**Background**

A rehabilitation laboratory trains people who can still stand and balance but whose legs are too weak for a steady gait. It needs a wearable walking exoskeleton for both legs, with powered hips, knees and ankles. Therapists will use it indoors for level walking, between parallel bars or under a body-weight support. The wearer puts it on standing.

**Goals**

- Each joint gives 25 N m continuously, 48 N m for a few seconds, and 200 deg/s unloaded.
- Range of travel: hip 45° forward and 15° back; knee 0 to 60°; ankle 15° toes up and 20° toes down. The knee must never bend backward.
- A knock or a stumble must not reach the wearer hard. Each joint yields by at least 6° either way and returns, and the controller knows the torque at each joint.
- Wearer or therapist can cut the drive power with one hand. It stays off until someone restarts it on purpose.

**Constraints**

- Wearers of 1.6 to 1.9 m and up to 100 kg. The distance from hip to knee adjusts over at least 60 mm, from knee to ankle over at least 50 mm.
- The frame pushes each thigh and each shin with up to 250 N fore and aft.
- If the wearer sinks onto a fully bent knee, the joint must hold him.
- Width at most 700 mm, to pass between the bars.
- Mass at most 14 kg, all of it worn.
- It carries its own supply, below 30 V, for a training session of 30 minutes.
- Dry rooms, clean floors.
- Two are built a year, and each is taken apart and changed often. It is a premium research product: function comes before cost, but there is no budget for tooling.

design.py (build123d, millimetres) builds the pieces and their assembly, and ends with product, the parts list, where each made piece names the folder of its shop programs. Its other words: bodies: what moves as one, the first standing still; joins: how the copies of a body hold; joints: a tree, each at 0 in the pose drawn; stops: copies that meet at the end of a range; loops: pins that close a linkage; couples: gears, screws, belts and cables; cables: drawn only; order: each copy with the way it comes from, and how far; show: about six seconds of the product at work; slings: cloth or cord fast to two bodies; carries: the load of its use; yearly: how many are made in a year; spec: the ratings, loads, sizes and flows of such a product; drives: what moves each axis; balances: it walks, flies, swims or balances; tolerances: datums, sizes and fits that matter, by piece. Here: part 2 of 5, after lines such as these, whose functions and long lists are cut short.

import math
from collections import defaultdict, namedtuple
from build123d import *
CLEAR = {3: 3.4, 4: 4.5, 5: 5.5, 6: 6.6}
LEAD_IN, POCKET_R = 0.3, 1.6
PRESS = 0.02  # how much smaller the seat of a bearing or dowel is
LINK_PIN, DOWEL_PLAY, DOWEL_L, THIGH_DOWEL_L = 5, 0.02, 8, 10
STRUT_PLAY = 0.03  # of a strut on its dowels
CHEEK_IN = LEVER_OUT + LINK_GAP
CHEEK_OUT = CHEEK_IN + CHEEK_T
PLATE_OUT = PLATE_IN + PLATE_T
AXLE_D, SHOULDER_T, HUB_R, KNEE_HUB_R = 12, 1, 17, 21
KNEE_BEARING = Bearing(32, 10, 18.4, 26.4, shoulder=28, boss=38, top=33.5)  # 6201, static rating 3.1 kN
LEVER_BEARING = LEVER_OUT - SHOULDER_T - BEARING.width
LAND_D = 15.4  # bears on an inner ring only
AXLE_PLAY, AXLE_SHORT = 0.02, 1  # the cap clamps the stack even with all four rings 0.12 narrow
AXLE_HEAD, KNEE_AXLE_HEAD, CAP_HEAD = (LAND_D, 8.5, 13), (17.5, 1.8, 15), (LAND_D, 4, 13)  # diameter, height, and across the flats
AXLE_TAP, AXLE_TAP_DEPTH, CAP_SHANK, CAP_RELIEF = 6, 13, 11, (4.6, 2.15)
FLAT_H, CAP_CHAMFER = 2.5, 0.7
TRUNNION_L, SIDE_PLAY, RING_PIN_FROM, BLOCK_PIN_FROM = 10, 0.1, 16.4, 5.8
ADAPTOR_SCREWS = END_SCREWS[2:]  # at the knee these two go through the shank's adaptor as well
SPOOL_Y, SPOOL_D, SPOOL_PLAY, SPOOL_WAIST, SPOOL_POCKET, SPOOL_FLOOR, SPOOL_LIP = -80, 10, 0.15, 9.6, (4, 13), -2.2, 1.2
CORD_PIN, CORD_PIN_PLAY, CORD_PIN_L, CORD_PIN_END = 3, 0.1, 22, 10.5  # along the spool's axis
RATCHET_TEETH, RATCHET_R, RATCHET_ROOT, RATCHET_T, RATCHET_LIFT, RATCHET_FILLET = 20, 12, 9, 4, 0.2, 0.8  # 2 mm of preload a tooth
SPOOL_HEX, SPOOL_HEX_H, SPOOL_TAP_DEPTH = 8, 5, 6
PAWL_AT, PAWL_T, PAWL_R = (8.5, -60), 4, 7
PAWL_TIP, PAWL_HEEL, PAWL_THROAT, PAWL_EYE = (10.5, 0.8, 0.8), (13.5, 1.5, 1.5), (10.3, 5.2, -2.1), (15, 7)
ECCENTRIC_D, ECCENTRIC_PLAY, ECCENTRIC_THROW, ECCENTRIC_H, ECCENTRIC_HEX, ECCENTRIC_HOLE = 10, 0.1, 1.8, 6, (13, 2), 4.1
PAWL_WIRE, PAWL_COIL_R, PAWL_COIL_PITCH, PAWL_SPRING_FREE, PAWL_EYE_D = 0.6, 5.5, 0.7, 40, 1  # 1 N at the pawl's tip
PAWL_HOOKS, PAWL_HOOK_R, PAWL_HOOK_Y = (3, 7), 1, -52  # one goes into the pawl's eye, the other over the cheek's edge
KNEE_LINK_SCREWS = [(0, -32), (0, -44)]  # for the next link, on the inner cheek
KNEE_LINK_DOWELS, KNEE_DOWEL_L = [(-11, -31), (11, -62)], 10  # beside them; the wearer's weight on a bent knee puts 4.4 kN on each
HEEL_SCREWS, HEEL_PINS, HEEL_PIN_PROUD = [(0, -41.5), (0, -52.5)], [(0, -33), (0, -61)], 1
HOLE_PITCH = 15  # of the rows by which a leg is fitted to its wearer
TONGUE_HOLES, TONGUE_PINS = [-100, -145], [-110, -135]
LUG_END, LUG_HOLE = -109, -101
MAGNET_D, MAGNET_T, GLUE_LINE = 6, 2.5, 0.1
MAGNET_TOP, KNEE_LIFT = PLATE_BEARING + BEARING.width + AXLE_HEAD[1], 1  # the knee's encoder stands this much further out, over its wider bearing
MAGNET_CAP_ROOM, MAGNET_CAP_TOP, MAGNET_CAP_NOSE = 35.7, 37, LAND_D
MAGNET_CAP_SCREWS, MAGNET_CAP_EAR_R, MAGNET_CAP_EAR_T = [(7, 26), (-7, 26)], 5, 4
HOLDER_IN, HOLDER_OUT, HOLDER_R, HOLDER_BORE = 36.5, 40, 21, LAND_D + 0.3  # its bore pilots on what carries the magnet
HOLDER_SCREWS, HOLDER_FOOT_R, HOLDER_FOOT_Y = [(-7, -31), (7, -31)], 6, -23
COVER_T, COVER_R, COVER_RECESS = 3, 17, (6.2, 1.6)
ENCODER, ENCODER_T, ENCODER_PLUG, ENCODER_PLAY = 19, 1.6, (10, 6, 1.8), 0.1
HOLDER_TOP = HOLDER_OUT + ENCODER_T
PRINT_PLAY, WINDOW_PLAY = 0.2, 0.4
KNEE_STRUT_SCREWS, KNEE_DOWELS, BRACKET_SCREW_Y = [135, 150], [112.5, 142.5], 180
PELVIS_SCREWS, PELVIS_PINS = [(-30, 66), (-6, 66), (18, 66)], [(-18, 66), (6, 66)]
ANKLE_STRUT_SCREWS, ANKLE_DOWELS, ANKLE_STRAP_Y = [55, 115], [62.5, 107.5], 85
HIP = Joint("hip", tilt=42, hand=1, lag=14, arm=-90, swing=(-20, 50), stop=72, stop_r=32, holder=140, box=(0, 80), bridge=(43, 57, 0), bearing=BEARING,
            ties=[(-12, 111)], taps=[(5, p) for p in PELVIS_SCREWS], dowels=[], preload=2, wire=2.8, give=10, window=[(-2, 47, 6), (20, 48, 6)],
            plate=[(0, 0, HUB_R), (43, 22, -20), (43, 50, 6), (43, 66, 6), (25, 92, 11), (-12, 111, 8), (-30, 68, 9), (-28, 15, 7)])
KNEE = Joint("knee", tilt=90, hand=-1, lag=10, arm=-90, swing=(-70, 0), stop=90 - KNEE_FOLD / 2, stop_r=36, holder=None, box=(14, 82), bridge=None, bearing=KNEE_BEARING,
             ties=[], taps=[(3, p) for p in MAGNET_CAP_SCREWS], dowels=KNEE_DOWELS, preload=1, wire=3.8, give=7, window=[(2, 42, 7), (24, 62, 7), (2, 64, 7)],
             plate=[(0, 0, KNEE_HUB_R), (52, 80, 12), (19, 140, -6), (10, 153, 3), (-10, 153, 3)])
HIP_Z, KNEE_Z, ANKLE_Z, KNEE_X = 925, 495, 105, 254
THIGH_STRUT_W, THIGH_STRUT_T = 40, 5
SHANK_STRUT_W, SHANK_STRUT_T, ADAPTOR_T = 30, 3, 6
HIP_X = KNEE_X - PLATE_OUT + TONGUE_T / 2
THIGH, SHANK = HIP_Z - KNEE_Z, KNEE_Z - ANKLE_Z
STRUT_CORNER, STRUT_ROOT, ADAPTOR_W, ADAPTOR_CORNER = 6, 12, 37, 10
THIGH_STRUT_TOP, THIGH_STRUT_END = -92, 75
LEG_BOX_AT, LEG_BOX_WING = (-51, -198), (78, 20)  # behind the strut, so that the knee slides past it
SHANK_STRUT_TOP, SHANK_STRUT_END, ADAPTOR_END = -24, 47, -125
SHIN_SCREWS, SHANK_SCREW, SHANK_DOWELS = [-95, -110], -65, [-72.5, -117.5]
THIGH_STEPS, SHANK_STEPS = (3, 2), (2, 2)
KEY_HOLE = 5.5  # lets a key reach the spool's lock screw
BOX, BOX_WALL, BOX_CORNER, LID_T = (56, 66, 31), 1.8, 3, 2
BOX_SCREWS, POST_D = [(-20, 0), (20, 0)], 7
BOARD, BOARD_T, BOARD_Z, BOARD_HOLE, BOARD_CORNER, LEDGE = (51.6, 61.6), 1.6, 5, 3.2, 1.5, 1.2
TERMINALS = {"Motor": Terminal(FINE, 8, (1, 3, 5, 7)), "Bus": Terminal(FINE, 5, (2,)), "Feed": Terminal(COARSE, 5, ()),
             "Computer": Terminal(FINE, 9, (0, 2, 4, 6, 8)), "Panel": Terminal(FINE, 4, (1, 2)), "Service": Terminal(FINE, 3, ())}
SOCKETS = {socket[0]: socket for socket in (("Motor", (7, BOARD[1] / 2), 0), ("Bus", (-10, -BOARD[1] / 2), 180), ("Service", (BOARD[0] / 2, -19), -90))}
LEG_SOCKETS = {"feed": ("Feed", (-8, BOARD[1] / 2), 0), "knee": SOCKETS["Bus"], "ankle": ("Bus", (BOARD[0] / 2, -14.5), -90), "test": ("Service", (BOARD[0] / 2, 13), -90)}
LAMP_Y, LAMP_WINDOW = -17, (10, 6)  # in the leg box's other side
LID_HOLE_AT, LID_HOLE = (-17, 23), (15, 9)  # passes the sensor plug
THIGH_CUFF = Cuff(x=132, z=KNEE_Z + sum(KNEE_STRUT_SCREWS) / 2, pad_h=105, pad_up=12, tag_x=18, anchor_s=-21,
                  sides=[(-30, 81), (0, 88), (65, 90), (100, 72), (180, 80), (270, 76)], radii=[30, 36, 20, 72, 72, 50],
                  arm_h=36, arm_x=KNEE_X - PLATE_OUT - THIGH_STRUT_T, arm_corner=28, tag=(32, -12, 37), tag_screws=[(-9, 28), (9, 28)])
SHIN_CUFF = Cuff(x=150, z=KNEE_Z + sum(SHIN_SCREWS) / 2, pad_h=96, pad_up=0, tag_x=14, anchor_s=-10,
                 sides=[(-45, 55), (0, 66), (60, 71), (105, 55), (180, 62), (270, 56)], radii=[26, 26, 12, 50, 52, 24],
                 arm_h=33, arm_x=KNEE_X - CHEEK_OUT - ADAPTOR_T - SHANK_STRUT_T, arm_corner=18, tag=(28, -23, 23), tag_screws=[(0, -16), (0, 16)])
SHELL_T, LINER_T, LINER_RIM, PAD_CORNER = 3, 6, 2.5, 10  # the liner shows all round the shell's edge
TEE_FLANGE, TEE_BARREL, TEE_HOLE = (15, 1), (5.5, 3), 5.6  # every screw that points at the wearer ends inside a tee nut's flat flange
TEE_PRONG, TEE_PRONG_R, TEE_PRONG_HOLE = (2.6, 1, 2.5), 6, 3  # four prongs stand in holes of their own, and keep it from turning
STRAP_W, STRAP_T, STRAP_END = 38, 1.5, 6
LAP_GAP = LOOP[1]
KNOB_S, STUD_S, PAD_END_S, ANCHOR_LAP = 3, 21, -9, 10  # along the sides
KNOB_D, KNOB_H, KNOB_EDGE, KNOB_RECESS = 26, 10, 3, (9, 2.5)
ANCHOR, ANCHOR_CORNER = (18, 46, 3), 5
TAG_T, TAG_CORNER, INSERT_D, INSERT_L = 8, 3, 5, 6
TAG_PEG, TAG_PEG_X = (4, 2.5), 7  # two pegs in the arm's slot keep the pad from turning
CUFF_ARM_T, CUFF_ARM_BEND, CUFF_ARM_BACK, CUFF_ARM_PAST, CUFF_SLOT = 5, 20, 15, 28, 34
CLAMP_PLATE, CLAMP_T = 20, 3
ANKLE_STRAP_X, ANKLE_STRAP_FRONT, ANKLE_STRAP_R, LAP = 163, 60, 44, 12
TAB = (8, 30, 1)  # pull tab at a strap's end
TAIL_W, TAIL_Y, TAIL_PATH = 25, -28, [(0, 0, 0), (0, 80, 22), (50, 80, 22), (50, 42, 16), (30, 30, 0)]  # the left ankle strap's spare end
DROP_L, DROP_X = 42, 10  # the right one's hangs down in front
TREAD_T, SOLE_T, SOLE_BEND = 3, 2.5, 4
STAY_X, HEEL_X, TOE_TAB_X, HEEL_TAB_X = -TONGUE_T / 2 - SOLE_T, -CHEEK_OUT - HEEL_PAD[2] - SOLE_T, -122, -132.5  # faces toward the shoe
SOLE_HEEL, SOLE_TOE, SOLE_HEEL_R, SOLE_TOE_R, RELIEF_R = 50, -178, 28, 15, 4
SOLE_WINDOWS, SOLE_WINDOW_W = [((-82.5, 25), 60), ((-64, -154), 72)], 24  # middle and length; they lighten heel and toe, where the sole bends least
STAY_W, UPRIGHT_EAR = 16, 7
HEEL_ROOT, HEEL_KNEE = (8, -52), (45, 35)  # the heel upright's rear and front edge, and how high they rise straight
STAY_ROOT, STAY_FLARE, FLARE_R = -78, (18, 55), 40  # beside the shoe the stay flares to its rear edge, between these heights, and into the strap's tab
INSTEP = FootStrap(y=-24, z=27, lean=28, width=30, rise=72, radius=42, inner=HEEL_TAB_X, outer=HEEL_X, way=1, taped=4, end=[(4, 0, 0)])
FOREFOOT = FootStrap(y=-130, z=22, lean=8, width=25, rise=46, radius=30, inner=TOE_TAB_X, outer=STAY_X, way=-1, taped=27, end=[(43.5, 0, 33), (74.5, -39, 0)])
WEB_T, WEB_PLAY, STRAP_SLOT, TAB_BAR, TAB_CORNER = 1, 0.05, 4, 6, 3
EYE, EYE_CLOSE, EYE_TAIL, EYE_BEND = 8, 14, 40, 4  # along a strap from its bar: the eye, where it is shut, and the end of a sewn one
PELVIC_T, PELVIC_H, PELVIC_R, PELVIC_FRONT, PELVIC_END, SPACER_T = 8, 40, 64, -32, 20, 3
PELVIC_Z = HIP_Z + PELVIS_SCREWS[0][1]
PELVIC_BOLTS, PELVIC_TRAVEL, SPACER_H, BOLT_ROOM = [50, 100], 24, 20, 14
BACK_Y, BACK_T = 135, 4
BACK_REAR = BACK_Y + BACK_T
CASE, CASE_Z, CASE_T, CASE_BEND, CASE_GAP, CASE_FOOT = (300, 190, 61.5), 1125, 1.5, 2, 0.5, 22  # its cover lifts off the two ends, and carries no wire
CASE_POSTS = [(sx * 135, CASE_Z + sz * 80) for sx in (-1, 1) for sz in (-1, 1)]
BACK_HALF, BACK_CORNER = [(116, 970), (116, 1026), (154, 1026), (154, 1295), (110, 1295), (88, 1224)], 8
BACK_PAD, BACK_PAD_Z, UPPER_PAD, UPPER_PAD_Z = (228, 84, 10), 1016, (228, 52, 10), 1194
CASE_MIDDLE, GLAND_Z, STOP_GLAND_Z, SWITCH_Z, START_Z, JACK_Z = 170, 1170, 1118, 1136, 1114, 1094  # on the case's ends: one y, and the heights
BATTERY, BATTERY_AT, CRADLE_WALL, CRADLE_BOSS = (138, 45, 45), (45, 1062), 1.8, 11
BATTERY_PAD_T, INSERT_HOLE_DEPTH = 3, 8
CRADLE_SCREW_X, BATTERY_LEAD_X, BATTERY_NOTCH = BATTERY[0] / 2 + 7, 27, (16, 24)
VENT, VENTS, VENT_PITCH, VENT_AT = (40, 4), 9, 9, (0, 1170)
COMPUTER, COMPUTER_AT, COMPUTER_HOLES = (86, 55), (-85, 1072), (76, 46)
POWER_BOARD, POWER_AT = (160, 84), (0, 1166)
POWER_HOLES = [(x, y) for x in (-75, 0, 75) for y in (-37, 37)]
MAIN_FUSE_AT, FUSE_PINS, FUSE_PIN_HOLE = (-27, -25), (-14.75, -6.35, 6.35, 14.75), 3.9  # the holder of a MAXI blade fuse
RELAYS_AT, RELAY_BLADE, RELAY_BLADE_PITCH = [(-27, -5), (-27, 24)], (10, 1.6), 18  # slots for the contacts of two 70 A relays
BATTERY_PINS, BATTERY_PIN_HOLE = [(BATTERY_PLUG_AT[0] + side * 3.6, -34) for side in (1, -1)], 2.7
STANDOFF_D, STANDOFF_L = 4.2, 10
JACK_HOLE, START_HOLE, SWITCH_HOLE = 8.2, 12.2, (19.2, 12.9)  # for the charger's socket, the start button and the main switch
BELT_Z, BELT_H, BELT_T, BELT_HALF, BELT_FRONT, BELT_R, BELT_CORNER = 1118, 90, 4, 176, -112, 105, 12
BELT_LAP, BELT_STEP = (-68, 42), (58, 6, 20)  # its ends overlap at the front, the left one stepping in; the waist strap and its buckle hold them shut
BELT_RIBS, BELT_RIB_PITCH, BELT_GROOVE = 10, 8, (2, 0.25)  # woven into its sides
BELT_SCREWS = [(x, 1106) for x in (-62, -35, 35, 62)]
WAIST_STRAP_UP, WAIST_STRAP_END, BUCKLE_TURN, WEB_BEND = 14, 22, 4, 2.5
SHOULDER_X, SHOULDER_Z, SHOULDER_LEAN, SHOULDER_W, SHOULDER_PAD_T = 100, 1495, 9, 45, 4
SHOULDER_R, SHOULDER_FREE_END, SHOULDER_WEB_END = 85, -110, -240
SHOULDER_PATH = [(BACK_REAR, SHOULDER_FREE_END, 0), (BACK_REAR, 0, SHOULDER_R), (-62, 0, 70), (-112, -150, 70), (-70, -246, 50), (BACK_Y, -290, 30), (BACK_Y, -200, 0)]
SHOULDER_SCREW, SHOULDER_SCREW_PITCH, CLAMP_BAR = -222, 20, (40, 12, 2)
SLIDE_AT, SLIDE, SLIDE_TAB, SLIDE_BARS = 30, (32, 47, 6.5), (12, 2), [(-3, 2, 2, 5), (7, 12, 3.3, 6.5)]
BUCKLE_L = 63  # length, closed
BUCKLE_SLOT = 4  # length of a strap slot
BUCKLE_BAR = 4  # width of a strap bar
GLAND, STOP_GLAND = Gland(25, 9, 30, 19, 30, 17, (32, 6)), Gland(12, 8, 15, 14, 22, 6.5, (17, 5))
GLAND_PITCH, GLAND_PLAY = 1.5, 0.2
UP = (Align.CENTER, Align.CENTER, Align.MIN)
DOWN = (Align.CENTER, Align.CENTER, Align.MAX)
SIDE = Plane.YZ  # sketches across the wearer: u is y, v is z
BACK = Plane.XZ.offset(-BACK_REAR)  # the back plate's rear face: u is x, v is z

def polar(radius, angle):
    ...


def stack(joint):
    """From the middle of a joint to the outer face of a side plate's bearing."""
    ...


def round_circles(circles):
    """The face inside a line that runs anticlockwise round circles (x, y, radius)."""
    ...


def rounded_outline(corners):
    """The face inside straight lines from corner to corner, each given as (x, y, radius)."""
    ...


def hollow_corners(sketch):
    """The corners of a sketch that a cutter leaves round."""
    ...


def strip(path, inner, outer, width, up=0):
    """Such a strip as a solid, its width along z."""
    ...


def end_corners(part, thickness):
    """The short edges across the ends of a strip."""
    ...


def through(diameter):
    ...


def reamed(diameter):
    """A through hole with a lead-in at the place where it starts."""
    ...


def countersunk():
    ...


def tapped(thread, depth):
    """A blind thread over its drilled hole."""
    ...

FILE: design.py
def make_spool():
    """The cord's lower bight is pinned in its pocket, and the lock screw shuts the pin in. A spanner on the hexagon winds on nearly three turns,
    and so preloads the spring. Their friction leaves under a tenth of the pull, 110 N at most, to the pocket's round lips and the pin."""
    wheel, shaft = CHEEK_OUT + RATCHET_LIFT, SPOOL_D - SPOOL_PLAY
    with BuildPart() as spool:
        with Locations((0, 0, -CHEEK_IN)):
            Cylinder(shaft / 2, wheel + CHEEK_IN, align=UP)
        chamfer(spool.edges().filter_by(GeomType.CIRCLE).sort_by(Axis.Z)[0], LEAD_IN)
        Cylinder(SPOOL_D / 2, SPOOL_POCKET[1], mode=Mode.SUBTRACT)
        with BuildSketch() as waist:
            Circle(SPOOL_WAIST / 2)
            with Locations((0, SPOOL_FLOOR)):
                Rectangle(SPOOL_POCKET[0], SPOOL_D, align=(Align.CENTER, Align.MIN), mode=Mode.SUBTRACT)
            fillet(waist.vertices().group_by(Axis.Y)[-1], SPOOL_LIP)
        extrude(amount=SPOOL_POCKET[1] / 2, both=True)
        with BuildSketch(Plane.XY.offset(wheel)) as ratchet:
            Polygon(*[polar(r, 360 * k / RATCHET_TEETH) for k in range(RATCHET_TEETH) for r in (RATCHET_R, RATCHET_ROOT)], align=None)
            fillet(ratchet.vertices().filter_by(lambda v: math.hypot(v.X, v.Y) < RATCHET_R - 1), RATCHET_FILLET)
        extrude(amount=RATCHET_T)
        with BuildSketch(Plane.XY.offset(wheel + RATCHET_T)):
            RegularPolygon(SPOOL_HEX / 2, 6, major_radius=False)
        extrude(amount=SPOOL_HEX_H)
        with Locations(Pos(Z=-CHEEK_IN) * Rot(X=180)):
            tapped(4, SPOOL_TAP_DEPTH)
        with Locations((0, 0, CORD_PIN_END)):
            Cylinder((CORD_PIN + CORD_PIN_PLAY) / 2, CORD_PIN_END + CHEEK_IN, align=DOWN, mode=Mode.SUBTRACT)
    return spool.part


def on_tooth(along, across):
    """A point on the output link, from the face of the ratchet tooth that the pawl holds."""
    return Vector(0, SPOOL_Y) + Vector(along, across).rotate(Axis.Z, 360 / RATCHET_TEETH)


PAWL_PIVOT = Vector(PAWL_AT) + polar(ECCENTRIC_THROW, 360 / RATCHET_TEETH)


def make_pawl():
    """Its tip fills the gullet. The pivot lies outside the line of the tooth's push, 890 N at most, which so draws it in."""
    tip, heel, throat = [(*tuple(on_tooth(along, across))[:2], radius) for along, across, radius in (PAWL_TIP, PAWL_HEEL, PAWL_THROAT)]
    with BuildPart() as pawl:
        with BuildSketch():
            add(round_circles([tip, heel, (PAWL_PIVOT.X, PAWL_PIVOT.Y, PAWL_R), throat]))
        extrude(amount=PAWL_T)
        for centre, diameter in ((PAWL_PIVOT, ECCENTRIC_D), (on_tooth(*PAWL_EYE), PAWL_EYE_D)):
            with Locations(centre):
                through(diameter)
    return pawl.part


def make_pawl_eccentric():
    """The pawl's pivot. Half a turn moves the pawl by one tooth, which sets the preload between the clicks; its screw clamps it on the cheek."""
    with BuildPart() as eccentric:
        Cylinder((ECCENTRIC_D - ECCENTRIC_PLAY) / 2, ECCENTRIC_H, align=UP)
        chamfer(eccentric.edges().filter_by(GeomType.CIRCLE).sort_by(Axis.Z)[0], LEAD_IN)
        with BuildSketch(Plane.XY.offset(ECCENTRIC_H)):
            RegularPolygon(ECCENTRIC_HEX[0] / 2, 6, major_radius=False)
        extrude(amount=ECCENTRIC_HEX[1])
        with Locations((-ECCENTRIC_THROW, 0)):
            through(ECCENTRIC_HOLE)
    return eccentric.part


def pawl_spring_legs():
    """From the pawl's pivot and its top face: each leg's hook, and the point at which it leaves the coil. Also the angle that the coil wraps."""
    hooks = [on_tooth(PAWL_EYE[0] - (PAWL_EYE_D - PAWL_WIRE) / 2, PAWL_EYE[1]) - PAWL_PIVOT, Vector(HUB_R + PAWL_WIRE / 2, PAWL_HOOK_Y) - PAWL_PIVOT]
    leaves = [math.degrees(math.atan2(hook.Y, hook.X) + side * math.acos(PAWL_COIL_R / hook.length)) for hook, side in zip(hooks, (-1, 1))]
    wrap = 360 + (leaves[0] - leaves[1]) % 360
    heights = [Vector(0, 0, PAWL_WIRE * 0.6 + turns * PAWL_COIL_PITCH) for turns in (0, wrap / 360)]
    return [(hook + up, polar(PAWL_COIL_R, angle) + up) for hook, angle, up in zip(hooks, leaves, heights)], wrap


def make_pawl_spring():
    """A torsion spring on the eccentric, which presses the pawl into each tooth."""
    legs, _ = pawl_spring_legs()
    with BuildPart() as spring:
        with BuildSketch():
            Circle(PAWL_COIL_R + PAWL_WIRE * 0.6)
            Circle(PAWL_COIL_R - PAWL_WIRE * 0.6, mode=Mode.SUBTRACT)
        extrude(amount=legs[1][1].Z + PAWL_WIRE * 0.6)
        for (hook, coil), length in zip(legs, PAWL_HOOKS):
            tip = hook - Vector(0, 0, length)
            with BuildLine():
                FilletPolyline(tip, hook, coil, radius=PAWL_HOOK_R)
            with BuildSketch(Plane(tip)):
                Circle(PAWL_WIRE / 2)
            sweep()
    return spring.part


def round_head(diameter, height, flats):
    """A head that stands on z = 0, with two flats for a spanner."""
    with BuildPart() as head:
        Cylinder(diameter / 2, height, align=UP)
        with Locations(*[(side * (flats + diameter) / 2, 0, height) for side in (1, -1)]):
            Box(diameter, diameter, FLAT_H, align=DOWN, mode=Mode.SUBTRACT)
    return head.part


def make_plain_axle(joint, head):
    """Its head is at +Z, away from the wearer. The cap in its other end clamps the inner rings and the output cheeks."""
    with BuildPart() as axle:
        with Locations((0, 0, stack(joint))):
            Cylinder((AXLE_D - AXLE_PLAY) / 2, 2 * stack(joint) - AXLE_SHORT, align=DOWN)
            chamfer(axle.edges().filter_by(GeomType.CIRCLE).sort_by(Axis.Z)[0], 2 * LEAD_IN)
            add(round_head(*head))
        with Locations(Pos(Z=AXLE_SHORT - stack(joint)) * Rot(X=180)):
            tapped(AXLE_TAP, AXLE_TAP_DEPTH)
    return axle.part


def make_axle():
    """At hip and ankle its head holds the encoder's magnet."""
    with BuildPart() as axle:
        add(make_plain_axle(HIP, AXLE_HEAD))
        with Locations((0, 0, MAGNET_TOP)):
            Cylinder((MAGNET_D + GLUE_LINE) / 2, MAGNET_T, align=DOWN, mode=Mode.SUBTRACT)
    return axle.part


def make_knee_axle():
    return make_plain_axle(KNEE, KNEE_AXLE_HEAD)


def make_axle_cap():
    """It lies open on the joint's inner side; with it and the inner plate off, cord, spring and drive can be reached."""
    relief_d, relief_l = CAP_RELIEF
    with BuildPart() as cap:
        Cylinder(AXLE_TAP / 2, CAP_SHANK, align=DOWN)
        chamfer(cap.edges().filter_by(GeomType.CIRCLE).sort_by(Axis.Z)[0], CAP_CHAMFER)
        Cylinder(AXLE_TAP, relief_l, align=DOWN, mode=Mode.SUBTRACT)
        Cylinder(relief_d / 2, relief_l, align=DOWN)
        add(round_head(*CAP_HEAD))
    return cap.part


def make_axle_spacer():
    """Faced to suit the measured widths of the lever's two bearings, so that clamping the stack doesn't load their balls."""
    with BuildPart() as spacer:
        Cylinder(LAND_D / 2, 2 * LEVER_BEARING)
        with Locations(Pos(Z=-LEVER_BEARING) * Rot(X=180)):
            reamed(AXLE_D + SIDE_PLAY)
    return spacer.part


# ================================================================ joint encoder
def make_magnet_cap():
    """At the knee the encoder rides on the output link, so its magnet sits on the motor link. The boss centres this cap, and two screws clock and hold it."""
    top = MAGNET_TOP + KNEE_LIFT
    with BuildPart() as cap:
        with BuildSketch(Plane.XY.offset(PLATE_OUT)):
            add(round_circles([(0, 0, KNEE_HUB_R), *((x, y, MAGNET_CAP_EAR_R) for x, y in MAGNET_CAP_SCREWS)]))
        extrude(amount=MAGNET_CAP_EAR_T)
        with Locations((0, 0, PLATE_OUT)):
            Cylinder(KNEE_HUB_R, MAGNET_CAP_TOP - PLATE_OUT, align=UP)
            Cylinder(MAGNET_CAP_NOSE / 2, top - PLATE_OUT, align=UP)
            Cylinder((KNEE_BEARING.boss + SIDE_PLAY) / 2, MAGNET_CAP_ROOM - PLATE_OUT, align=UP, mode=Mode.SUBTRACT)
        with Locations((0, 0, top)):
            Cylinder((MAGNET_D + GLUE_LINE) / 2, MAGNET_T, align=DOWN, mode=Mode.SUBTRACT)
        with Locations(*MAGNET_CAP_SCREWS):
            through(CLEAR[3])
    return cap.part


def holder_outline(radius):
    return round_circles([(0, 0, radius), *((x, y, HOLDER_FOOT_R) for x, y in HOLDER_SCREWS)])


def make_holder(foot):
    """A disc over the axle's end, on a foot that stands at z = foot. Its bore and its pocket centre the encoder within 0.25 of the magnet."""
    with BuildPart() as holder:
        with BuildSketch(Plane.XY.offset(HOLDER_IN)):
            add(holder_outline(HOLDER_R))
            Circle(HOLDER_BORE / 2, mode=Mode.SUBTRACT)
        extrude(amount=HOLDER_TOP - HOLDER_IN)
        with Locations((0, 0, HOLDER_OUT)):
            Box(ENCODER + 2 * ENCODER_PLAY, ENCODER + 2 * ENCODER_PLAY, ENCODER_T, align=UP, mode=Mode.SUBTRACT)
        with BuildSketch(Plane.XY.offset(foot)):
            add(holder_outline(HOLDER_R))
            with Locations((0, HOLDER_FOOT_Y)):
                Rectangle(4 * HOLDER_R, 4 * HOLDER_R, align=(Align.CENTER, Align.MIN), mode=Mode.SUBTRACT)
        extrude(amount=HOLDER_IN - foot)
        with Locations(*HOLDER_SCREWS):
            through(CLEAR[3])
    return holder.part


def make_encoder_holder():
    return make_holder(PLATE_OUT)


def make_knee_encoder_holder():
    return make_holder(CHEEK_OUT - KNEE_LIFT)


def make_encoder_cover():
    """Keeps the encoder board in the holder's pocket."""
    with BuildPart() as cover:
        with BuildSketch():
            add(holder_outline(COVER_R))
        extrude(amount=COVER_T)
        with Locations((0, (ENCODER - ENCODER_PLUG[1]) / 2)):  # for plug and lead
            Box(ENCODER_PLUG[0] + 2 * PRINT_PLAY, ENCODER_PLUG[1] + 2 * PRINT_PLAY, COVER_T, align=UP, mode=Mode.SUBTRACT)
        with Locations(*[(x, y, COVER_T) for x, y in HOLDER_SCREWS]):
            CounterBoreHole(CLEAR[3] / 2, COVER_RECESS[0] / 2, COVER_RECESS[1])
    return cover.part


# ================================================================ electronics boxes and boards
def socket_place(socket):
    """On the board: the mouth of a plug-in terminal, which opens toward +Y."""
    _, (x, y), turn = socket
    return Pos(x, y, BOARD_T) * Rot(Z=turn)


def make_socket_box(sockets):
    width, height, depth = BOX
    with BuildPart() as box:
        with BuildSketch():
            RectangleRounded(width, height, BOX_CORNER)
        extrude(amount=depth - LID_T)
        with BuildSketch(Plane.XY.offset(BOARD_Z)):
            RectangleRounded(width - 2 * BOX_WALL, height - 2 * BOX_WALL, BOX_CORNER - BOX_WALL)
        extrude(amount=depth, mode=Mode.SUBTRACT)
        with BuildSketch(Plane.XY.offset(BOX_WALL)):  # under the board, which lies on a ledge and two bosses
            RectangleRounded(BOARD[0] - 2 * LEDGE, BOARD[1] - 2 * LEDGE, BOARD_CORNER)
            with Locations(*BOX_SCREWS):
                Circle(POST_D / 2, mode=Mode.SUBTRACT)
        extrude(amount=depth, mode=Mode.SUBTRACT)
        for socket in sockets.values():
            series, poles, _ = TERMINALS[socket[0]]
            with Locations(Pos(Z=BOARD_Z) * socket_place(socket) * Pos(Z=-WINDOW_PLAY)):
                Box(poles * series.pitch + 2 * WINDOW_PLAY, 2 * BOX_WALL, series.plug_high + 2 * WINDOW_PLAY, align=(Align.CENTER, Align.MIN, Align.MIN), mode=Mode.SUBTRACT)
        with Locations(*BOX_SCREWS):
            through(CLEAR[3])
    return box.part


def make_box():
    return make_socket_box(SOCKETS)


def make_leg_box():
    with BuildPart() as box:
        add(make_socket_box(LEG_SOCKETS))
        with Locations((-BOX[0] / 2, LAMP_Y, BOARD_Z + BOARD_T)):
            Box(2 * BOX_WALL, *LAMP_WINDOW, align=UP, mode=Mode.SUBTRACT)
    return box.part


def make_box_lid():
    """Its two posts hold the board down. z = 0 is its inner face."""
    width, height, depth = BOX
    with BuildPart() as lid:
        with BuildSketch():
            RectangleRounded(width, height, BOX_CORNER)
        extrude(amount=LID_T)
        with BuildSketch():  # a lip that locates it in the box
            lip = (width - 2 * BOX_WALL - 2 * WINDOW_PLAY, height - 2 * BOX_WALL - 2 * WINDOW_PLAY)
            RectangleRounded(*lip, BOARD_CORNER)
            Rectangle(lip[0] - 2 * LEDGE, lip[1] - 2 * LEDGE, mode=Mode.SUBTRACT)
        extrude(amount=-LID_T)
        with Locations(*BOX_SCREWS):
            Cylinder(POST_D / 2, depth - LID_T - BOARD_Z - BOARD_T, align=DOWN)
            through(CLEAR[3])
        with BuildSketch(), Locations(LID_HOLE_AT):
            RectangleRounded(*LID_HOLE, BOARD_CORNER)
        extrude(amount=LID_T, mode=Mode.SUBTRACT)
    return lid.part


def make_board(size, holes):
    with BuildPart() as board:
        with BuildSketch():
            RectangleRounded(*size, BOARD_CORNER)
            with Locations(*holes):
                Circle(BOARD_HOLE / 2, mode=Mode.SUBTRACT)
        extrude(amount=BOARD_T)
    return board.part


def corners(spacing):
    return [(sx * spacing[0] / 2, sy * spacing[1] / 2) for sx in (-1, 1) for sy in (-1, 1)]


def make_joint_board():
    return make_board(BOARD, BOX_SCREWS)


def make_leg_board():
    return make_board(BOARD, BOX_SCREWS)


def make_power_board():
    with BuildPart() as board:
        add(make_board(POWER_BOARD, POWER_HOLES))
        with Locations(*BATTERY_PINS):
            through(BATTERY_PIN_HOLE)
        with Locations(MAIN_FUSE_AT), Locations(*[(x, 0) for x in FUSE_PINS]):
            through(FUSE_PIN_HOLE)
        with BuildSketch(), Locations(*RELAYS_AT), GridLocations(0, RELAY_BLADE_PITCH, 1, 2):
            SlotOverall(*RELAY_BLADE)
        extrude(amount=BOARD_T, mode=Mode.SUBTRACT)
    return board.part


# ================================================================ struts
def hole_row(screws, steps):
    """The holes that these screws take when they are moved so many steps up and down."""
    return sorted({y + HOLE_PITCH * k for y in screws for k in range(-steps[1], steps[0] + 1)})


THIGH_HOLES = TONGUE_HOLES + hole_row([y - THIGH for y in (*KNEE_STRUT_SCREWS, BRACKET_SCREW_Y)], THIGH_STEPS)
THIGH_DOWEL_HOLES = hole_row([y - THIGH for y in KNEE_DOWELS], THIGH_STEPS)
# The rows at the shank strut's head lengthen the shank, and those at its foot shorten it.
SHANK_HOLES = hole_row([SHANK_SCREW, *SHIN_SCREWS], (SHANK_STEPS[1], 0)) + hole_row([y - SHANK for y in (*ANKLE_STRUT_SCREWS, ANKLE_STRAP_Y)], (SHANK_STEPS[0], 0))
SHANK_DOWEL_HOLES = hole_row(SHANK_DOWELS, (SHANK_STEPS[1], 0)) + hole_row([y - SHANK for y in ANKLE_DOWELS], (SHANK_STEPS[0], 0))
LEG_BOX_SCREWS = [(LEG_BOX_AT[0] + x, LEG_BOX_AT[1] + y) for x, y in BOX_SCREWS]


def make_thigh_strut():
    """Drawn from the hip axis down. The row of holes at the knee sets the thigh's length; a wing behind it carries the leg's box."""
    with BuildPart() as strut:
        with BuildSketch() as side:
            with Locations((0, THIGH_STRUT_TOP)):
                RectangleRounded(THIGH_STRUT_W, THIGH_STRUT_TOP - THIGH_STRUT_END + THIGH, STRUT_CORNER, align=(Align.CENTER, Align.MAX))
            with Locations((0, LEG_BOX_AT[1])):
                RectangleRounded(*LEG_BOX_WING, STRUT_CORNER, align=(Align.MAX, Align.CENTER))
            fillet(hollow_corners(side), STRUT_ROOT)
        extrude(amount=THIGH_STRUT_T)
        for diameter, heights in ((CLEAR[5], THIGH_HOLES), (LINK_PIN + STRUT_PLAY, THIGH_DOWEL_HOLES), (LINK_PIN, TONGUE_PINS)):
            with Locations(*[(0, y) for y in heights]):
                through(diameter)
        with Locations(*LEG_BOX_SCREWS):
            through(3)
    return strut.part


def make_shank_strut():
    """Drawn from the knee axis down. Holes for screws and for dowels take turns in its rows."""
    with BuildPart() as strut:
        with BuildSketch(), Locations((0, SHANK_STRUT_TOP)):
            RectangleRounded(SHANK_STRUT_W, SHANK_STRUT_TOP - SHANK_STRUT_END + SHANK, STRUT_CORNER, align=(Align.CENTER, Align.MAX))
        extrude(amount=SHANK_STRUT_T)
        for diameter, heights in ((CLEAR[5], SHANK_HOLES), (LINK_PIN + STRUT_PLAY, SHANK_DOWEL_HOLES)):
            with Locations(*[(0, y) for y in heights]):
                through(diameter)
    return strut.part


def make_shank_adaptor():
    """Sets the shank strut off from the knee's inner cheek, clear of the motor link."""
    with BuildPart() as adaptor:
        with BuildSketch(), Locations((0, SHANK_STRUT_TOP)):
            RectangleRounded(ADAPTOR_W, SHANK_STRUT_TOP - ADAPTOR_END, ADAPTOR_CORNER, align=(Align.CENTER, Align.MAX))
        extrude(amount=ADAPTOR_T)
        with Locations(*[Pos(x, y) * Rot(X=180) for x, y in KNEE_LINK_SCREWS + ADAPTOR_SCREWS]):
            countersunk()
        with Locations(*[(0, y) for y in (SHANK_SCREW, *SHIN_SCREWS)]):
            through(5)
        with Locations(*[(0, y) for y in SHANK_DOWELS], *KNEE_LINK_DOWELS):
            through(LINK_PIN - PRESS)
        with Locations((0, SPOOL_Y)):
            through(KEY_HOLE)
    return adaptor.part


# ================================================================ cuffs
def on_side(side, along, out=0):
    bearing, distance = side
    return polar(distance + out, bearing - 90) + polar(along, bearing)


def round_limb(sides, radii, start, end):
    """A path from a place on the first side, over the corners where sides meet, to a place on the last."""
    points = [on_side(sides[0], start)]
    for side, (bearing, distance) in zip(sides, sides[1:]):
        turn = math.radians(bearing - side[0])
        points.append(on_side(side, (distance - side[1] * math.cos(turn)) / math.sin(turn)))
    points.append(on_side(sides[-1], end))
    return [(p.X, p.Y, r) for p, r in zip(points, [0, *radii, 0])]


def cuff_seat(cuff, index, along, up=0, out=0, hand=1):
    """A place on one of a cuff's flats, with Z outward and Y up. hand = -1 gives the right leg's."""
    point, normal = on_side(cuff.sides[index], along, out), polar(1, cuff.sides[index][0] - 90)
    normal = Vector(hand * normal.X, normal.Y)
    return Location(Plane((hand * point.X, point.Y, up), x_dir=Vector(0, 0, 1).cross(normal), z_dir=normal))


def strap_screws(cuff, out=0, hand=1):
    """The seats of knob, stud and anchor."""
    return [cuff_seat(cuff, index, along, 0, out, hand) for index, along in ((0, KNOB_S), (0, STUD_S), (2, cuff.anchor_s))]


def make_pad_layer(cuff, inner, outer, rim=0):
    with BuildPart() as layer:
        add(strip(round_limb(cuff.sides[:3], cuff.radii[:2], PAD_END_S - rim, cuff.anchor_s + ANCHOR_LAP + rim), inner, outer, cuff.pad_h + 2 * rim, cuff.pad_up))
        fillet(end_corners(layer, outer - inner), PAD_CORNER + rim)
    return layer.part

def tee_holes(thickness):
    """For a tee nut's barrel and its prongs."""
    Cylinder(TEE_HOLE / 2, 4 * thickness, mode=Mode.SUBTRACT)
    with PolarLocations(TEE_PRONG_R, 4, 45):
        Cylinder(TEE_PRONG_HOLE / 2, 4 * thickness, mode=Mode.SUBTRACT)


def tee_seats(cuff, hand=1):
    """The places of the tee nuts inside the shell."""
    return strap_screws(cuff, hand=hand) + [cuff_seat(cuff, 1, cuff.tag_x + x, y, hand=hand) for x, y in [(0, 0), *cuff.tag_screws]]


def make_shell(cuff):
    with BuildPart() as shell:
        add(make_pad_layer(cuff, 0, SHELL_T))
        with Locations(*tee_seats(cuff)):
            tee_holes(SHELL_T)
    return shell.part


def make_left_thigh_shell():
    return make_shell(THIGH_CUFF)


def make_right_thigh_shell():
    return mirror(make_left_thigh_shell(), Plane.YZ)


def make_left_thigh_liner():
    return make_pad_layer(THIGH_CUFF, -LINER_T, 0, LINER_RIM)


def make_right_thigh_liner():
    return mirror(make_left_thigh_liner(), Plane.YZ)


def make_shin_shell():
    return make_shell(SHIN_CUFF)


def make_shin_liner():
    return make_pad_layer(SHIN_CUFF, -LINER_T, 0, LINER_RIM)


def make_webbing(cuff, path):
    with BuildPart() as strap:
        add(strip(path, SHELL_T, SHELL_T + STRAP_T, STRAP_W))
        with Locations(*strap_screws(cuff, SHELL_T)):
            Cylinder(CLEAR[4] / 2, 4 * STRAP_T, mode=Mode.SUBTRACT)
    return strap.part


def make_cuff_strap(cuff):
    """Runs from the anchor round the back of the limb, and closes on the tongue by hook and loop."""
    over = STRAP_T + LAP_GAP
    sides = [*cuff.sides[2:4], *((bearing, distance + over) for bearing, distance in cuff.sides[4:])]
    return make_webbing(cuff, round_limb(sides, [*cuff.radii[2:4], cuff.radii[4] + over], cuff.anchor_s - ANCHOR[0] / 2, TAB[0]))


def make_cuff_tongue(cuff):
    """Runs from the knob round the inner side of the limb, under the strap."""
    bearing, distance = cuff.sides[0]
    return make_webbing(cuff, round_limb([*cuff.sides[4:], (bearing + 360, distance)], cuff.radii[4:], 0, STUD_S + STRAP_END))


def make_thigh_tongue():
    return make_cuff_tongue(THIGH_CUFF)


def make_shin_tongue():
    return make_cuff_tongue(SHIN_CUFF)


def make_thigh_strap():
    return make_cuff_strap(THIGH_CUFF)


def make_shin_strap():
    return make_cuff_strap(SHIN_CUFF)


def make_cuff_arm(cuff):
    """Reaches from the strut round to the front of the pad, which slides in its slot."""
    x, y, cut = cuff.arm_x - cuff.x - CUFF_ARM_T, -cuff.sides[1][1] - SHELL_T - TAG_T, cuff.arm_corner
    path = [(cuff.tag_x - CUFF_ARM_PAST, y, 0), (x - cut, y, CUFF_ARM_BEND), (x, y + cut, CUFF_ARM_BEND), (x, CUFF_ARM_BACK, 0)]
    with BuildPart() as arm:
        add(strip(path, 0, CUFF_ARM_T, cuff.arm_h))
        fillet(end_corners(arm, CUFF_ARM_T), TAG_CORNER)
        with BuildSketch(Plane.XZ.offset(-y)), Locations((cuff.tag_x, 0)):
            SlotOverall(CUFF_SLOT, CLEAR[4])
        extrude(amount=CUFF_ARM_T, mode=Mode.SUBTRACT)
        with Locations(SIDE.offset(x)), GridLocations(0, HOLE_PITCH, 1, 2):
            Cylinder(CLEAR[5] / 2, 4 * CUFF_ARM_T, mode=Mode.SUBTRACT)
    return arm.part


def make_thigh_arm():
    return make_cuff_arm(THIGH_CUFF)


def make_shin_arm():
    return make_cuff_arm(SHIN_CUFF)


def make_tag(cuff, sunk):
    """The block between shell and arm; the clamp's screw goes right through it."""
    width, low, high = cuff.tag
    with BuildPart() as tag:
        with BuildSketch(), Locations((0, low)):
            RectangleRounded(width, high - low, TAG_CORNER, align=(Align.CENTER, Align.MIN))
        extrude(amount=TAG_T)
        through(CLEAR[4])
        with Locations((TAG_PEG_X, 0, TAG_T), (-TAG_PEG_X, 0, TAG_T)):
            Cylinder(TAG_PEG[0] / 2, TAG_PEG[1], align=UP)
        with Locations(*[(x, y, TAG_T) for x, y in cuff.tag_screws]):
            countersunk() if sunk else through(CLEAR[4])
    return tag.part


def make_thigh_tag():
    return make_tag(THIGH_CUFF, sunk=False)


def make_shin_tag():
    return make_tag(SHIN_CUFF, sunk=True)


def make_clamp_plate():
    with BuildPart() as plate:
        with BuildSketch():
            RectangleRounded(CLAMP_PLATE, CLAMP_PLATE, 1)
            Circle(CLEAR[4] / 2, mode=Mode.SUBTRACT)
        extrude(amount=CLAMP_T)
    return plate.part


def make_strap_knob():
    with BuildPart() as knob:
        Cylinder(KNOB_D / 2, KNOB_H, align=UP)
        fillet(knob.edges().filter_by(GeomType.CIRCLE).sort_by(Axis.Z)[-1], KNOB_EDGE)
        with Locations((0, 0, KNOB_H)):
            CounterBoreHole(CLEAR[4] / 2, KNOB_RECESS[0] / 2, KNOB_RECESS[1])
    return knob.part


def make_strap_anchor():
    with BuildPart() as anchor:
        with BuildSketch():
            RectangleRounded(*ANCHOR[:2], ANCHOR_CORNER)
            Circle(CLEAR[4] / 2, mode=Mode.SUBTRACT)
        extrude(amount=ANCHOR[2])
    return anchor.part


def ankle_path():
    x, y, r = SHIN_CUFF.arm_x - ANKLE_STRAP_X - STRAP_T, ANKLE_STRAP_FRONT, ANKLE_STRAP_R
    over = STRAP_T + LAP_GAP
    return [(over - x, 0, 0), (over - x, -y, r), (x, -y, r), (x, y, r), (-x, y, r), (-x, -y - over, r + over), (LAP, -y - over, 0)]


def make_ankle_strap():
    """A loop on the shank strut, closed by hook and loop at the front."""
    with BuildPart() as strap:
        add(strip(ankle_path(), 0, STRAP_T, STRAP_W))
        with Locations(SIDE.offset(ankle_path()[2][0])):
            Cylinder(CLEAR[4] / 2, 4 * STRAP_T, mode=Mode.SUBTRACT)
    return strap.part


def make_strap_tail():
    """The spare end of the left ankle strap curls over the motor. It is a strip of its own, sewn to the loop's edge"""
    with BuildPart() as tail:
        add(strip(TAIL_PATH, 0, STRAP_T, TAIL_W))
    return tail.part


def make_strap_drop():
    """The spare end of the right ankle strap, likewise sewn to the loop's edge"""
    with BuildPart() as drop:
        Box(TAIL_W, DROP_L, STRAP_T, align=(Align.CENTER, Align.MAX, Align.MIN))
    return drop.part


def make_pull_tab():
    with BuildPart() as tab:
        Box(*TAB, align=UP)
    return tab.part


# ================================================================ foot
SOLE_TOP = TREAD_T + SOLE_T
UPSTAND = SOLE_TOP + SOLE_BEND  # where a bend ends and its tab begins


def strap_slot(strap):
    """A place on a foot tab, seen from the side: the strap's screw, or the middle of its slot's upper edge, with v along the strap."""
    return Pos(strap.y, strap.z) * Rot(Z=strap.lean)


def strap_tab(strap):
    """The corners of a tab, from its root's front end, as (y, z, radius)."""
    half = strap.width / 2 + TAB_BAR + 1
    top = [(*tuple((strap_slot(strap) * Pos(*corner)).position)[:2], TAB_CORNER) for corner in ((half, -STRAP_SLOT), (half, TAB_BAR), (-half, TAB_BAR))]
    return [(top[-1][0], UPSTAND, 0), (top[0][0], UPSTAND, 0), *top]


def foot_tabs():
    """What is bent up from the sole: its face toward the shoe, the way to its other face, its corners, its strap, and its holes as (y, diameter)."""
    first, last, low, high = HEEL_PINS[0][1] + UPRIGHT_EAR, HEEL_PINS[1][1] - UPRIGHT_EAR, ANKLE_Z - UPRIGHT_EAR, ANKLE_Z + UPRIGHT_EAR
    (rear, front), (rear_z, front_z), toe = HEEL_ROOT, HEEL_KNEE, strap_tab(FOREFOOT)
    heel = [(front, UPSTAND, 0), (rear, UPSTAND, 0), (rear, rear_z, FLARE_R / 2), (first, high, TAB_CORNER), (last, high, TAB_CORNER), (last, low, TAB_CORNER), (front, front_z, FLARE_R)]
    back, ahead = LUG_HOLE + STAY_W / 2, LUG_HOLE - STAY_W / 2
    stay = [toe[0], (STAY_ROOT, UPSTAND, 0), (STAY_ROOT, STAY_FLARE[0], FLARE_R), (back, STAY_FLARE[1], FLARE_R), (back, high, TAB_CORNER), (ahead, high, TAB_CORNER),
            (ahead, STAY_FLARE[1], FLARE_R), (*toe[3][:2], FLARE_R / 3), toe[4]]
    holes = [*((y, CLEAR[5]) for _, y in HEEL_SCREWS), *((y, LINK_PIN) for _, y in HEEL_PINS)]
    return [(HEEL_X, 1, heel, INSTEP, holes), (STAY_X, 1, stay, FOREFOOT, [(LUG_HOLE, CLEAR[5])]), (TOE_TAB_X, -1, toe, FOREFOOT, []), (HEEL_TAB_X, -1, strap_tab(INSTEP), INSTEP, [])]


def sole_outline():
    """Each bend leaves it between two round reliefs."""
    heel, stay, toe_tab, heel_tab = HEEL_X - SOLE_BEND, STAY_X - SOLE_BEND, TOE_TAB_X + SOLE_BEND, HEEL_TAB_X + SOLE_BEND
    bay = (HEEL_ROOT[1] - STAY_ROOT) / 2
    with BuildSketch() as sole:
        add(rounded_outline([(heel, SOLE_HEEL, SOLE_HEEL_R), (heel_tab, SOLE_HEEL, SOLE_HEEL_R), (heel_tab, HEEL_ROOT[1] - bay, SOLE_TOE_R), (toe_tab, STAY_ROOT - bay, SOLE_TOE_R),
                             (toe_tab, SOLE_TOE, SOLE_TOE_R), (stay, SOLE_TOE, SOLE_TOE_R), (stay, STAY_ROOT, 0), (heel, STAY_ROOT, 0)]))
        with Locations((heel, STAY_ROOT + bay)):  # the bay between upright and stay
            Circle(bay, mode=Mode.SUBTRACT)
        for x, way, ((front, _, _), (rear, _, _), *_), _, _ in foot_tabs():
            with Locations(*[(x - way * SOLE_BEND, y + side * RELIEF_R) for y, side in ((front, -1), (rear, 1)) if y not in (HEEL_ROOT[1], STAY_ROOT)]):
                Circle(RELIEF_R, mode=Mode.SUBTRACT)
    return sole.sketch


def make_left_foot_plate():
    """One blank, hardened after bending: the sole, two uprights that hang it on the ankle's output link, and tabs for the straps."""
    with BuildPart() as foot:
        with BuildSketch(Plane.XY.offset(TREAD_T)):
            add(sole_outline())
            for middle, length in SOLE_WINDOWS:
                with Locations(middle):
                    SlotOverall(length, SOLE_WINDOW_W, mode=Mode.SUBTRACT)
        extrude(amount=SOLE_T, dir=(0, 0, 1))
        for x, way, outline, strap, holes in foot_tabs():
            with BuildSketch(SIDE.offset(x)):
                add(rounded_outline(outline))
                with Locations(strap_slot(strap)):
                    if way == strap.way:
                        Circle(CLEAR[4] / 2, mode=Mode.SUBTRACT)
                    else:
                        RectangleRounded(strap.width + 2, STRAP_SLOT, 1.5, align=(Align.CENTER, Align.MAX), mode=Mode.SUBTRACT)
                for y, diameter in holes:
                    with Locations((y, ANKLE_Z)):
                        Circle(diameter / 2, mode=Mode.SUBTRACT)
            extrude(amount=way * SOLE_T)
            with BuildSketch(Plane.XZ.offset(-outline[1][0])), Locations((x - way * SOLE_BEND, UPSTAND)):  # the bend under it
                Circle(SOLE_BEND + SOLE_T)
                Circle(SOLE_BEND, mode=Mode.SUBTRACT)
                Rectangle(UPSTAND, UPSTAND, align=(Align.MIN if way > 0 else Align.MAX, Align.MAX), mode=Mode.INTERSECT)
            extrude(amount=outline[1][0] - outline[0][0])
    return foot.part


def make_right_foot_plate():
    return mirror(make_left_foot_plate(), Plane.YZ)


def make_tread():
    with BuildPart() as tread:
        extrude(sole_outline(), amount=TREAD_T, dir=(0, 0, 1))
    return tread.part


def eye(turn, shut):
    """The middle line of a strap that goes round a bar and comes back shut apart, as (along, across, corner radius) from where it is shut."""
    return [(EYE_CLOSE, shut, EYE_BEND), (EYE, 2 * turn, EYE_BEND), (-turn, 2 * turn, turn), (-turn, 0, turn)]


def strap_ends(strap):
    """The faces of the tab that it is screwed to, and of the one that it turns through."""
    return (strap.outer, strap.inner)[::strap.way]


def make_foot_strap(strap):
    """Screwed to one tab, it arches over the shoe, turns through the other tab's slot and comes back over itself.
    Hook and loop hold that lap with 180 N or more; the peak torque, 280 N at the strap, pulls it with 70 N."""
    off, shut, r = WEB_T / 2 + WEB_PLAY, WEB_T + LAP_GAP, strap.radius
    screwed, turned = strap_ends(strap)
    start, far, middle = screwed - strap.way * WEB_T / 2, turned + strap.way * off, (screwed + turned) / 2
    loop = [(far - strap.way * across, along, bend) for along, across, bend in reversed(eye(off + SOLE_T / 2, shut))]
    lap = [(far - strap.way * shut, strap.rise + shut, r + shut), *((middle + strap.way * x, strap.rise + shut + y, bend) for x, y, bend in strap.end)]
    with BuildPart() as arch:
        add(strip([(start, -EYE, 0), (start, strap.rise, r), (far, strap.rise, r), *loop, *lap], -WEB_T / 2, WEB_T / 2, strap.width))
        with Locations(SIDE.offset(start)):
            Cylinder(CLEAR[4] / 2, 4 * WEB_T, mode=Mode.SUBTRACT)
    return arch.part


def make_instep_strap():
    return make_foot_strap(INSTEP)


def make_forefoot_strap():
    return make_foot_strap(FOREFOOT)


# ================================================================ pelvis and back
PELVIC_X = HIP_X - PLATE_OUT - SPACER_T - PELVIC_T


def make_hip_spacer():
    (first, y), (last, _) = PELVIS_SCREWS[0], PELVIS_SCREWS[-1]
    with BuildPart() as spacer:
        with BuildSketch():
            with Locations(((first + last) / 2, y)):
                SlotCenterToCenter(last - first, SPACER_H)
            with Locations(*PELVIS_SCREWS, *PELVIS_PINS):
                Circle(CLEAR[5] / 2, mode=Mode.SUBTRACT)
        extrude(amount=SPACER_T)
    return spacer.part


def make_pelvic_arm():
    """From the hip module round to the back plate; its slots set the width."""
    with BuildPart() as arm:
        add(strip([(PELVIC_X, PELVIC_FRONT, 0), (PELVIC_X, BACK_REAR, PELVIC_R), (PELVIC_END, BACK_REAR, 0)], 0, PELVIC_T, PELVIC_H))
        fillet(end_corners(arm, PELVIC_T), STRUT_CORNER)
        for diameter, points in ((CLEAR[5], PELVIS_SCREWS), (LINK_PIN, PELVIS_PINS)):
            with Locations(SIDE.offset(PELVIC_X)), Locations(*[(-ahead, 0) for ahead, _ in points]):
                Cylinder(diameter / 2, 4 * PELVIC_T, mode=Mode.SUBTRACT)
        with BuildSketch(BACK), Locations(*[(x, 0) for x in PELVIC_BOLTS]):
            SlotCenterToCenter(PELVIC_TRAVEL, CLEAR[6])
        extrude(amount=-PELVIC_T, mode=Mode.SUBTRACT)
    return arm.part


def shoulder_place(hand):
    """The plane of a shoulder strap: X to the rear, Y up along the strap, from the top of the shoulder."""
    return Pos(hand * SHOULDER_X, 0, SHOULDER_Z) * Rot(Y=-hand * SHOULDER_LEAN) * Location(SIDE)


def shoulder_screws(hand):
    points = [(shoulder_place(hand) * Pos(BACK_Y, SHOULDER_SCREW, side * SHOULDER_SCREW_PITCH / 2)).position for side in (1, -1)]
    return [(p.X, p.Z) for p in points]


def around(centre, spacing):
    return [(centre[0] + x, centre[1] + y) for x, y in corners(spacing)]


STANDOFFS = around(COMPUTER_AT, COMPUTER_HOLES) + [(POWER_AT[0] + x, POWER_AT[1] + y) for x, y in POWER_HOLES]
CRADLE_SCREWS = [(BATTERY_AT[0] + side * CRADLE_SCREW_X, BATTERY_AT[1]) for side in (1, -1)]
PELVIC_POINTS = [(hand * x, PELVIC_Z) for hand in (1, -1) for x in PELVIC_BOLTS]


def make_back_plate():
    """Seen from the front: X across, Y up."""
    with BuildPart() as plate:
        with BuildSketch() as face:
            Polygon(*BACK_HALF, *[(-x, z) for x, z in reversed(BACK_HALF)], align=None)
            fillet(face.vertices(), BACK_CORNER)
        extrude(amount=BACK_T)
        for diameter, points in ((CLEAR[6], PELVIC_POINTS), (CLEAR[4], CASE_POSTS + CRADLE_SCREWS + BELT_SCREWS + shoulder_screws(1) + shoulder_screws(-1)), (STANDOFF_D, STANDOFFS)):
            with Locations(*points):
                through(diameter)
    return plate.part


def make_back_pad():
    with BuildPart() as pad:
        with BuildSketch():
            RectangleRounded(*BACK_PAD[:2], PAD_CORNER)
            with Locations(*[(x, z - BACK_PAD_Z) for x, z in PELVIC_POINTS]):
                Circle(BOLT_ROOM / 2, mode=Mode.SUBTRACT)
        extrude(amount=BACK_PAD[2])
    return pad.part


def make_upper_back_pad():
    """With the lower pad it gives the hips' torque to the wearer's back."""
    with BuildPart() as pad:
        with BuildSketch():
            RectangleRounded(*UPPER_PAD[:2], PAD_CORNER)
        extrude(amount=UPPER_PAD[2])
    return pad.part


def make_back_case():
    """The cover, drawn about the middle of its inner face: X across, Y up, top and bottom toward +Z."""
    width, height, depth = CASE
    wall = depth - CASE_GAP
    with BuildPart() as case:
        section = [(-height / 2, wall, 0), (-height / 2, 0, CASE_BEND), (height / 2, 0, CASE_BEND), (height / 2, wall, 0)]
        add(strip(section, 0, CASE_T, width + 2 * CASE_T).moved(Location(SIDE)))
        with Locations(*[(x, z - CASE_Z) for x, z in CASE_POSTS]):
            through(CLEAR[4])
        with BuildSketch(), Locations((VENT_AT[0], VENT_AT[1] - CASE_Z)), GridLocations(VENT_PITCH, 0, VENTS, 1):
            SlotOverall(*VENT, rotation=90)
        extrude(amount=-CASE_T, mode=Mode.SUBTRACT)
    return case.part


def make_case_end(hand):
    """An angle whose foot lies under two posts. It stays on the back plate with its glands, switches and wires; z = 0 is the case's middle."""
    width, height, depth = CASE
    section = [(width / 2 - CASE_FOOT, BACK_REAR + CASE_T, 0), (width / 2, BACK_REAR + CASE_T, CASE_BEND), (width / 2, BACK_REAR + depth - CASE_GAP, 0)]
    holes = [(GLAND_Z, GLAND.d + GLAND_PLAY), *([(START_Z, START_HOLE), (JACK_Z, JACK_HOLE)] if hand > 0 else [(STOP_GLAND_Z, STOP_GLAND.d + GLAND_PLAY)])]
    with BuildPart() as end:
        add(strip(section, 0, CASE_T, height - 2 * CASE_GAP))
        fillet(end_corners(end, CASE_T), CASE_BEND)
        with Locations(BACK), Locations(*[(x, z - CASE_Z) for x, z in CASE_POSTS if x > 0]):
            Cylinder(CLEAR[4] / 2, 4 * CASE_T, mode=Mode.SUBTRACT)
        with BuildSketch(SIDE.offset(width / 2)):
            for z, diameter in holes:
                with Locations((CASE_MIDDLE, z - CASE_Z)):
                    Circle(diameter / 2)
            if hand > 0:
                with Locations((CASE_MIDDLE, SWITCH_Z - CASE_Z)):
                    Rectangle(*SWITCH_HOLE)
        extrude(amount=CASE_T, mode=Mode.SUBTRACT)
    return end.part


def make_left_case_end():
    return make_case_end(1)


def make_right_case_end():
    return mirror(make_case_end(-1), Plane.YZ)


def make_battery_cradle():
    """Holds the pack against the back plate, which is at z = 0."""
    length, width, depth = BATTERY[0], BATTERY[1], BATTERY[2] + BATTERY_PAD_T
    room = (length + 2 * WINDOW_PLAY, width + 2 * WINDOW_PLAY)
    with BuildPart() as cradle:
        with BuildSketch():
            RectangleRounded(room[0] + 2 * CRADLE_WALL, room[1] + 2 * CRADLE_WALL, CRADLE_WALL)
            SlotCenterToCenter(2 * CRADLE_SCREW_X, CRADLE_BOSS)
        extrude(amount=depth + LID_T)
        Box(*room, depth, align=UP, mode=Mode.SUBTRACT)
        with Locations((BATTERY_LEAD_X, width / 2, 0)):
            Box(BATTERY_NOTCH[0], 4 * CRADLE_WALL, BATTERY_NOTCH[1], align=UP, mode=Mode.SUBTRACT)
        with GridLocations(2 * CRADLE_SCREW_X, 0, 2, 1):
            Cylinder(INSERT_D / 2, INSERT_HOLE_DEPTH, align=UP, mode=Mode.SUBTRACT)
    return cradle.part


def make_battery_pad():
    with BuildPart() as pad:
        with BuildSketch():
            RectangleRounded(*BATTERY[:2], TAG_CORNER)
        extrude(amount=BATTERY_PAD_T)
    return pad.part


# ================================================================ harness
def make_belt():
    """Its ends slide over each other as the waist strap is drawn tight."""
    x, front, rear, r = BELT_HALF, BELT_FRONT, BACK_Y - BELT_T, BELT_R
    under, (step, run, bend), (groove, deep) = front + BELT_T + WEB_PLAY, BELT_STEP, BELT_GROOVE
    path = [(BELT_LAP[0], under, 0), (step - run, under, bend), (step + run, front, bend), (x, front, r), (x, rear, r), (-x, rear, r), (-x, front, r), (BELT_LAP[1], front, 0)]
    side = strip([(x - r, front, 0), (x, front, r), (x, rear, r), (x - r, rear, 0)], BELT_T - deep, BELT_T + deep, groove)
    with BuildPart() as belt:
        add(strip(path, 0, BELT_T, BELT_H))
        fillet(end_corners(belt, BELT_T), BELT_CORNER)
        with Locations(*[Pos(x, rear, z - BELT_Z) * Rot(X=90) for x, z in BELT_SCREWS]):
            tee_holes(BELT_T)
        with Locations(*[turn * Pos(Z=(k - (BELT_RIBS - 1) / 2) * BELT_RIB_PITCH) for turn in (Pos(), Rot(Y=180)) for k in range(BELT_RIBS)]):
            add(side, mode=Mode.SUBTRACT)
    return belt.part


def waist_path(end):
    """The middle line of a strap that is sewn to the belt's side. end: its way at the buckle, as (x, out from where it lies on the belt, corner radius)."""
    out = BELT_T + STRAP_T / 2
    return [*((x, BELT_FRONT - out - across, bend) for x, across, bend in end), (BELT_HALF + out, BELT_FRONT - out, BELT_R + out), (BELT_HALF + out, WAIST_STRAP_END, 0)]


def make_waist_strap():
    """The right one; its end is sewn shut round the bar of the buckle's socket."""
    bar = (BUCKLE_L - BUCKLE_BAR) / 2
    loop = [(EYE_TAIL, STRAP_T + WEB_PLAY, 0), *eye(BUCKLE_TURN + STRAP_T / 2, STRAP_T + WEB_PLAY)]
    with BuildPart() as strap:
        add(strip(waist_path([(bar + along, across, bend) for along, across, bend in loop]), -STRAP_T / 2, STRAP_T / 2, STRAP_W))
    return strap.part


def make_waist_adjuster():
    """The left one turns round the middle bar of the buckle's plug, and locks under its end bar. Pulling or easing its tail fits waists of 820 to 1150."""
    outer_slot, over, lap = BUCKLE_L / 2 - BUCKLE_BAR - BUCKLE_SLOT / 2, 2 * BUCKLE_TURN + 1, STRAP_T + WEB_PLAY
    inner_slot, out = outer_slot - BUCKLE_BAR - BUCKLE_SLOT, BELT_T + STRAP_T / 2 + lap
    tail = [(BELT_HALF + out, 0, 0), (BELT_HALF + out, BELT_FRONT - out, BELT_R + out)]
    with BuildPart() as strap:
        add(strip(tail + waist_path([(outer_slot, lap, WEB_BEND), (outer_slot, over, WEB_BEND), (inner_slot, over, WEB_BEND), (inner_slot, 0, WEB_BEND)]), -STRAP_T / 2, STRAP_T / 2, STRAP_W))
    return strap.part


def shoulder_seats(before=0):
    """The places of a shoulder strap's two screws, so far before the back plate, with Z toward the wearer."""
    return [Pos(BACK_Y - before, SHOULDER_SCREW, side * SHOULDER_SCREW_PITCH / 2) * Rot(Y=-90) for side in (1, -1)]


def make_shoulder_strap():
    """The padded part: from the back plate under the arm and over the shoulder, where the ladder lock is sewn on."""
    with BuildPart() as strap:
        add(strip(SHOULDER_PATH, -SHOULDER_PAD_T, 0, SHOULDER_W))
        with Locations(*shoulder_seats()):
            tee_holes(SHOULDER_PAD_T)
    return strap.part


def make_shoulder_web():
    """From the back plate up to the ladder lock, round its first bar and out under the second. Its tail sets the strap's length by 140 either way."""
    (first, last, _, top), (lock, *_) = SLIDE_BARS
    low, lap, high = STRAP_T / 2, 1.5 * STRAP_T + WEB_PLAY, top + STRAP_T / 2 + WEB_PLAY
    turn, slant = (high - low) / 2, STRAP_T / 3
    path = [(BACK_REAR + low, SHOULDER_WEB_END, 0), (BACK_REAR + low, low, SHOULDER_R + low), (SLIDE_AT + first - turn, low, turn), (SLIDE_AT + first - turn, high, turn),
            (SLIDE_AT + last + slant, high, lap), (SLIDE_AT + lock - slant, lap, lap), (BACK_REAR + lap, lap, SHOULDER_R + lap), (BACK_REAR + lap, SHOULDER_FREE_END, 0)]
    with BuildPart() as web:
        add(strip(path, -STRAP_T / 2, STRAP_T / 2, STRAP_W))
        with Locations(*shoulder_seats()):
            Cylinder(CLEAR[4] / 2, 4 * SHOULDER_PAD_T, mode=Mode.SUBTRACT)
    return web.part


def make_clamp_bar():
    """Squeezes web and shoulder strap on the back plate across the web's whole width."""
    with BuildPart() as bar:
        with BuildSketch():
            RectangleRounded(*CLAMP_BAR[:2], TAG_CORNER)
            with GridLocations(SHOULDER_SCREW_PITCH, 0, 2, 1):
                Circle(CLEAR[4] / 2, mode=Mode.SUBTRACT)
        extrude(amount=CLAMP_BAR[2])
    return bar.part
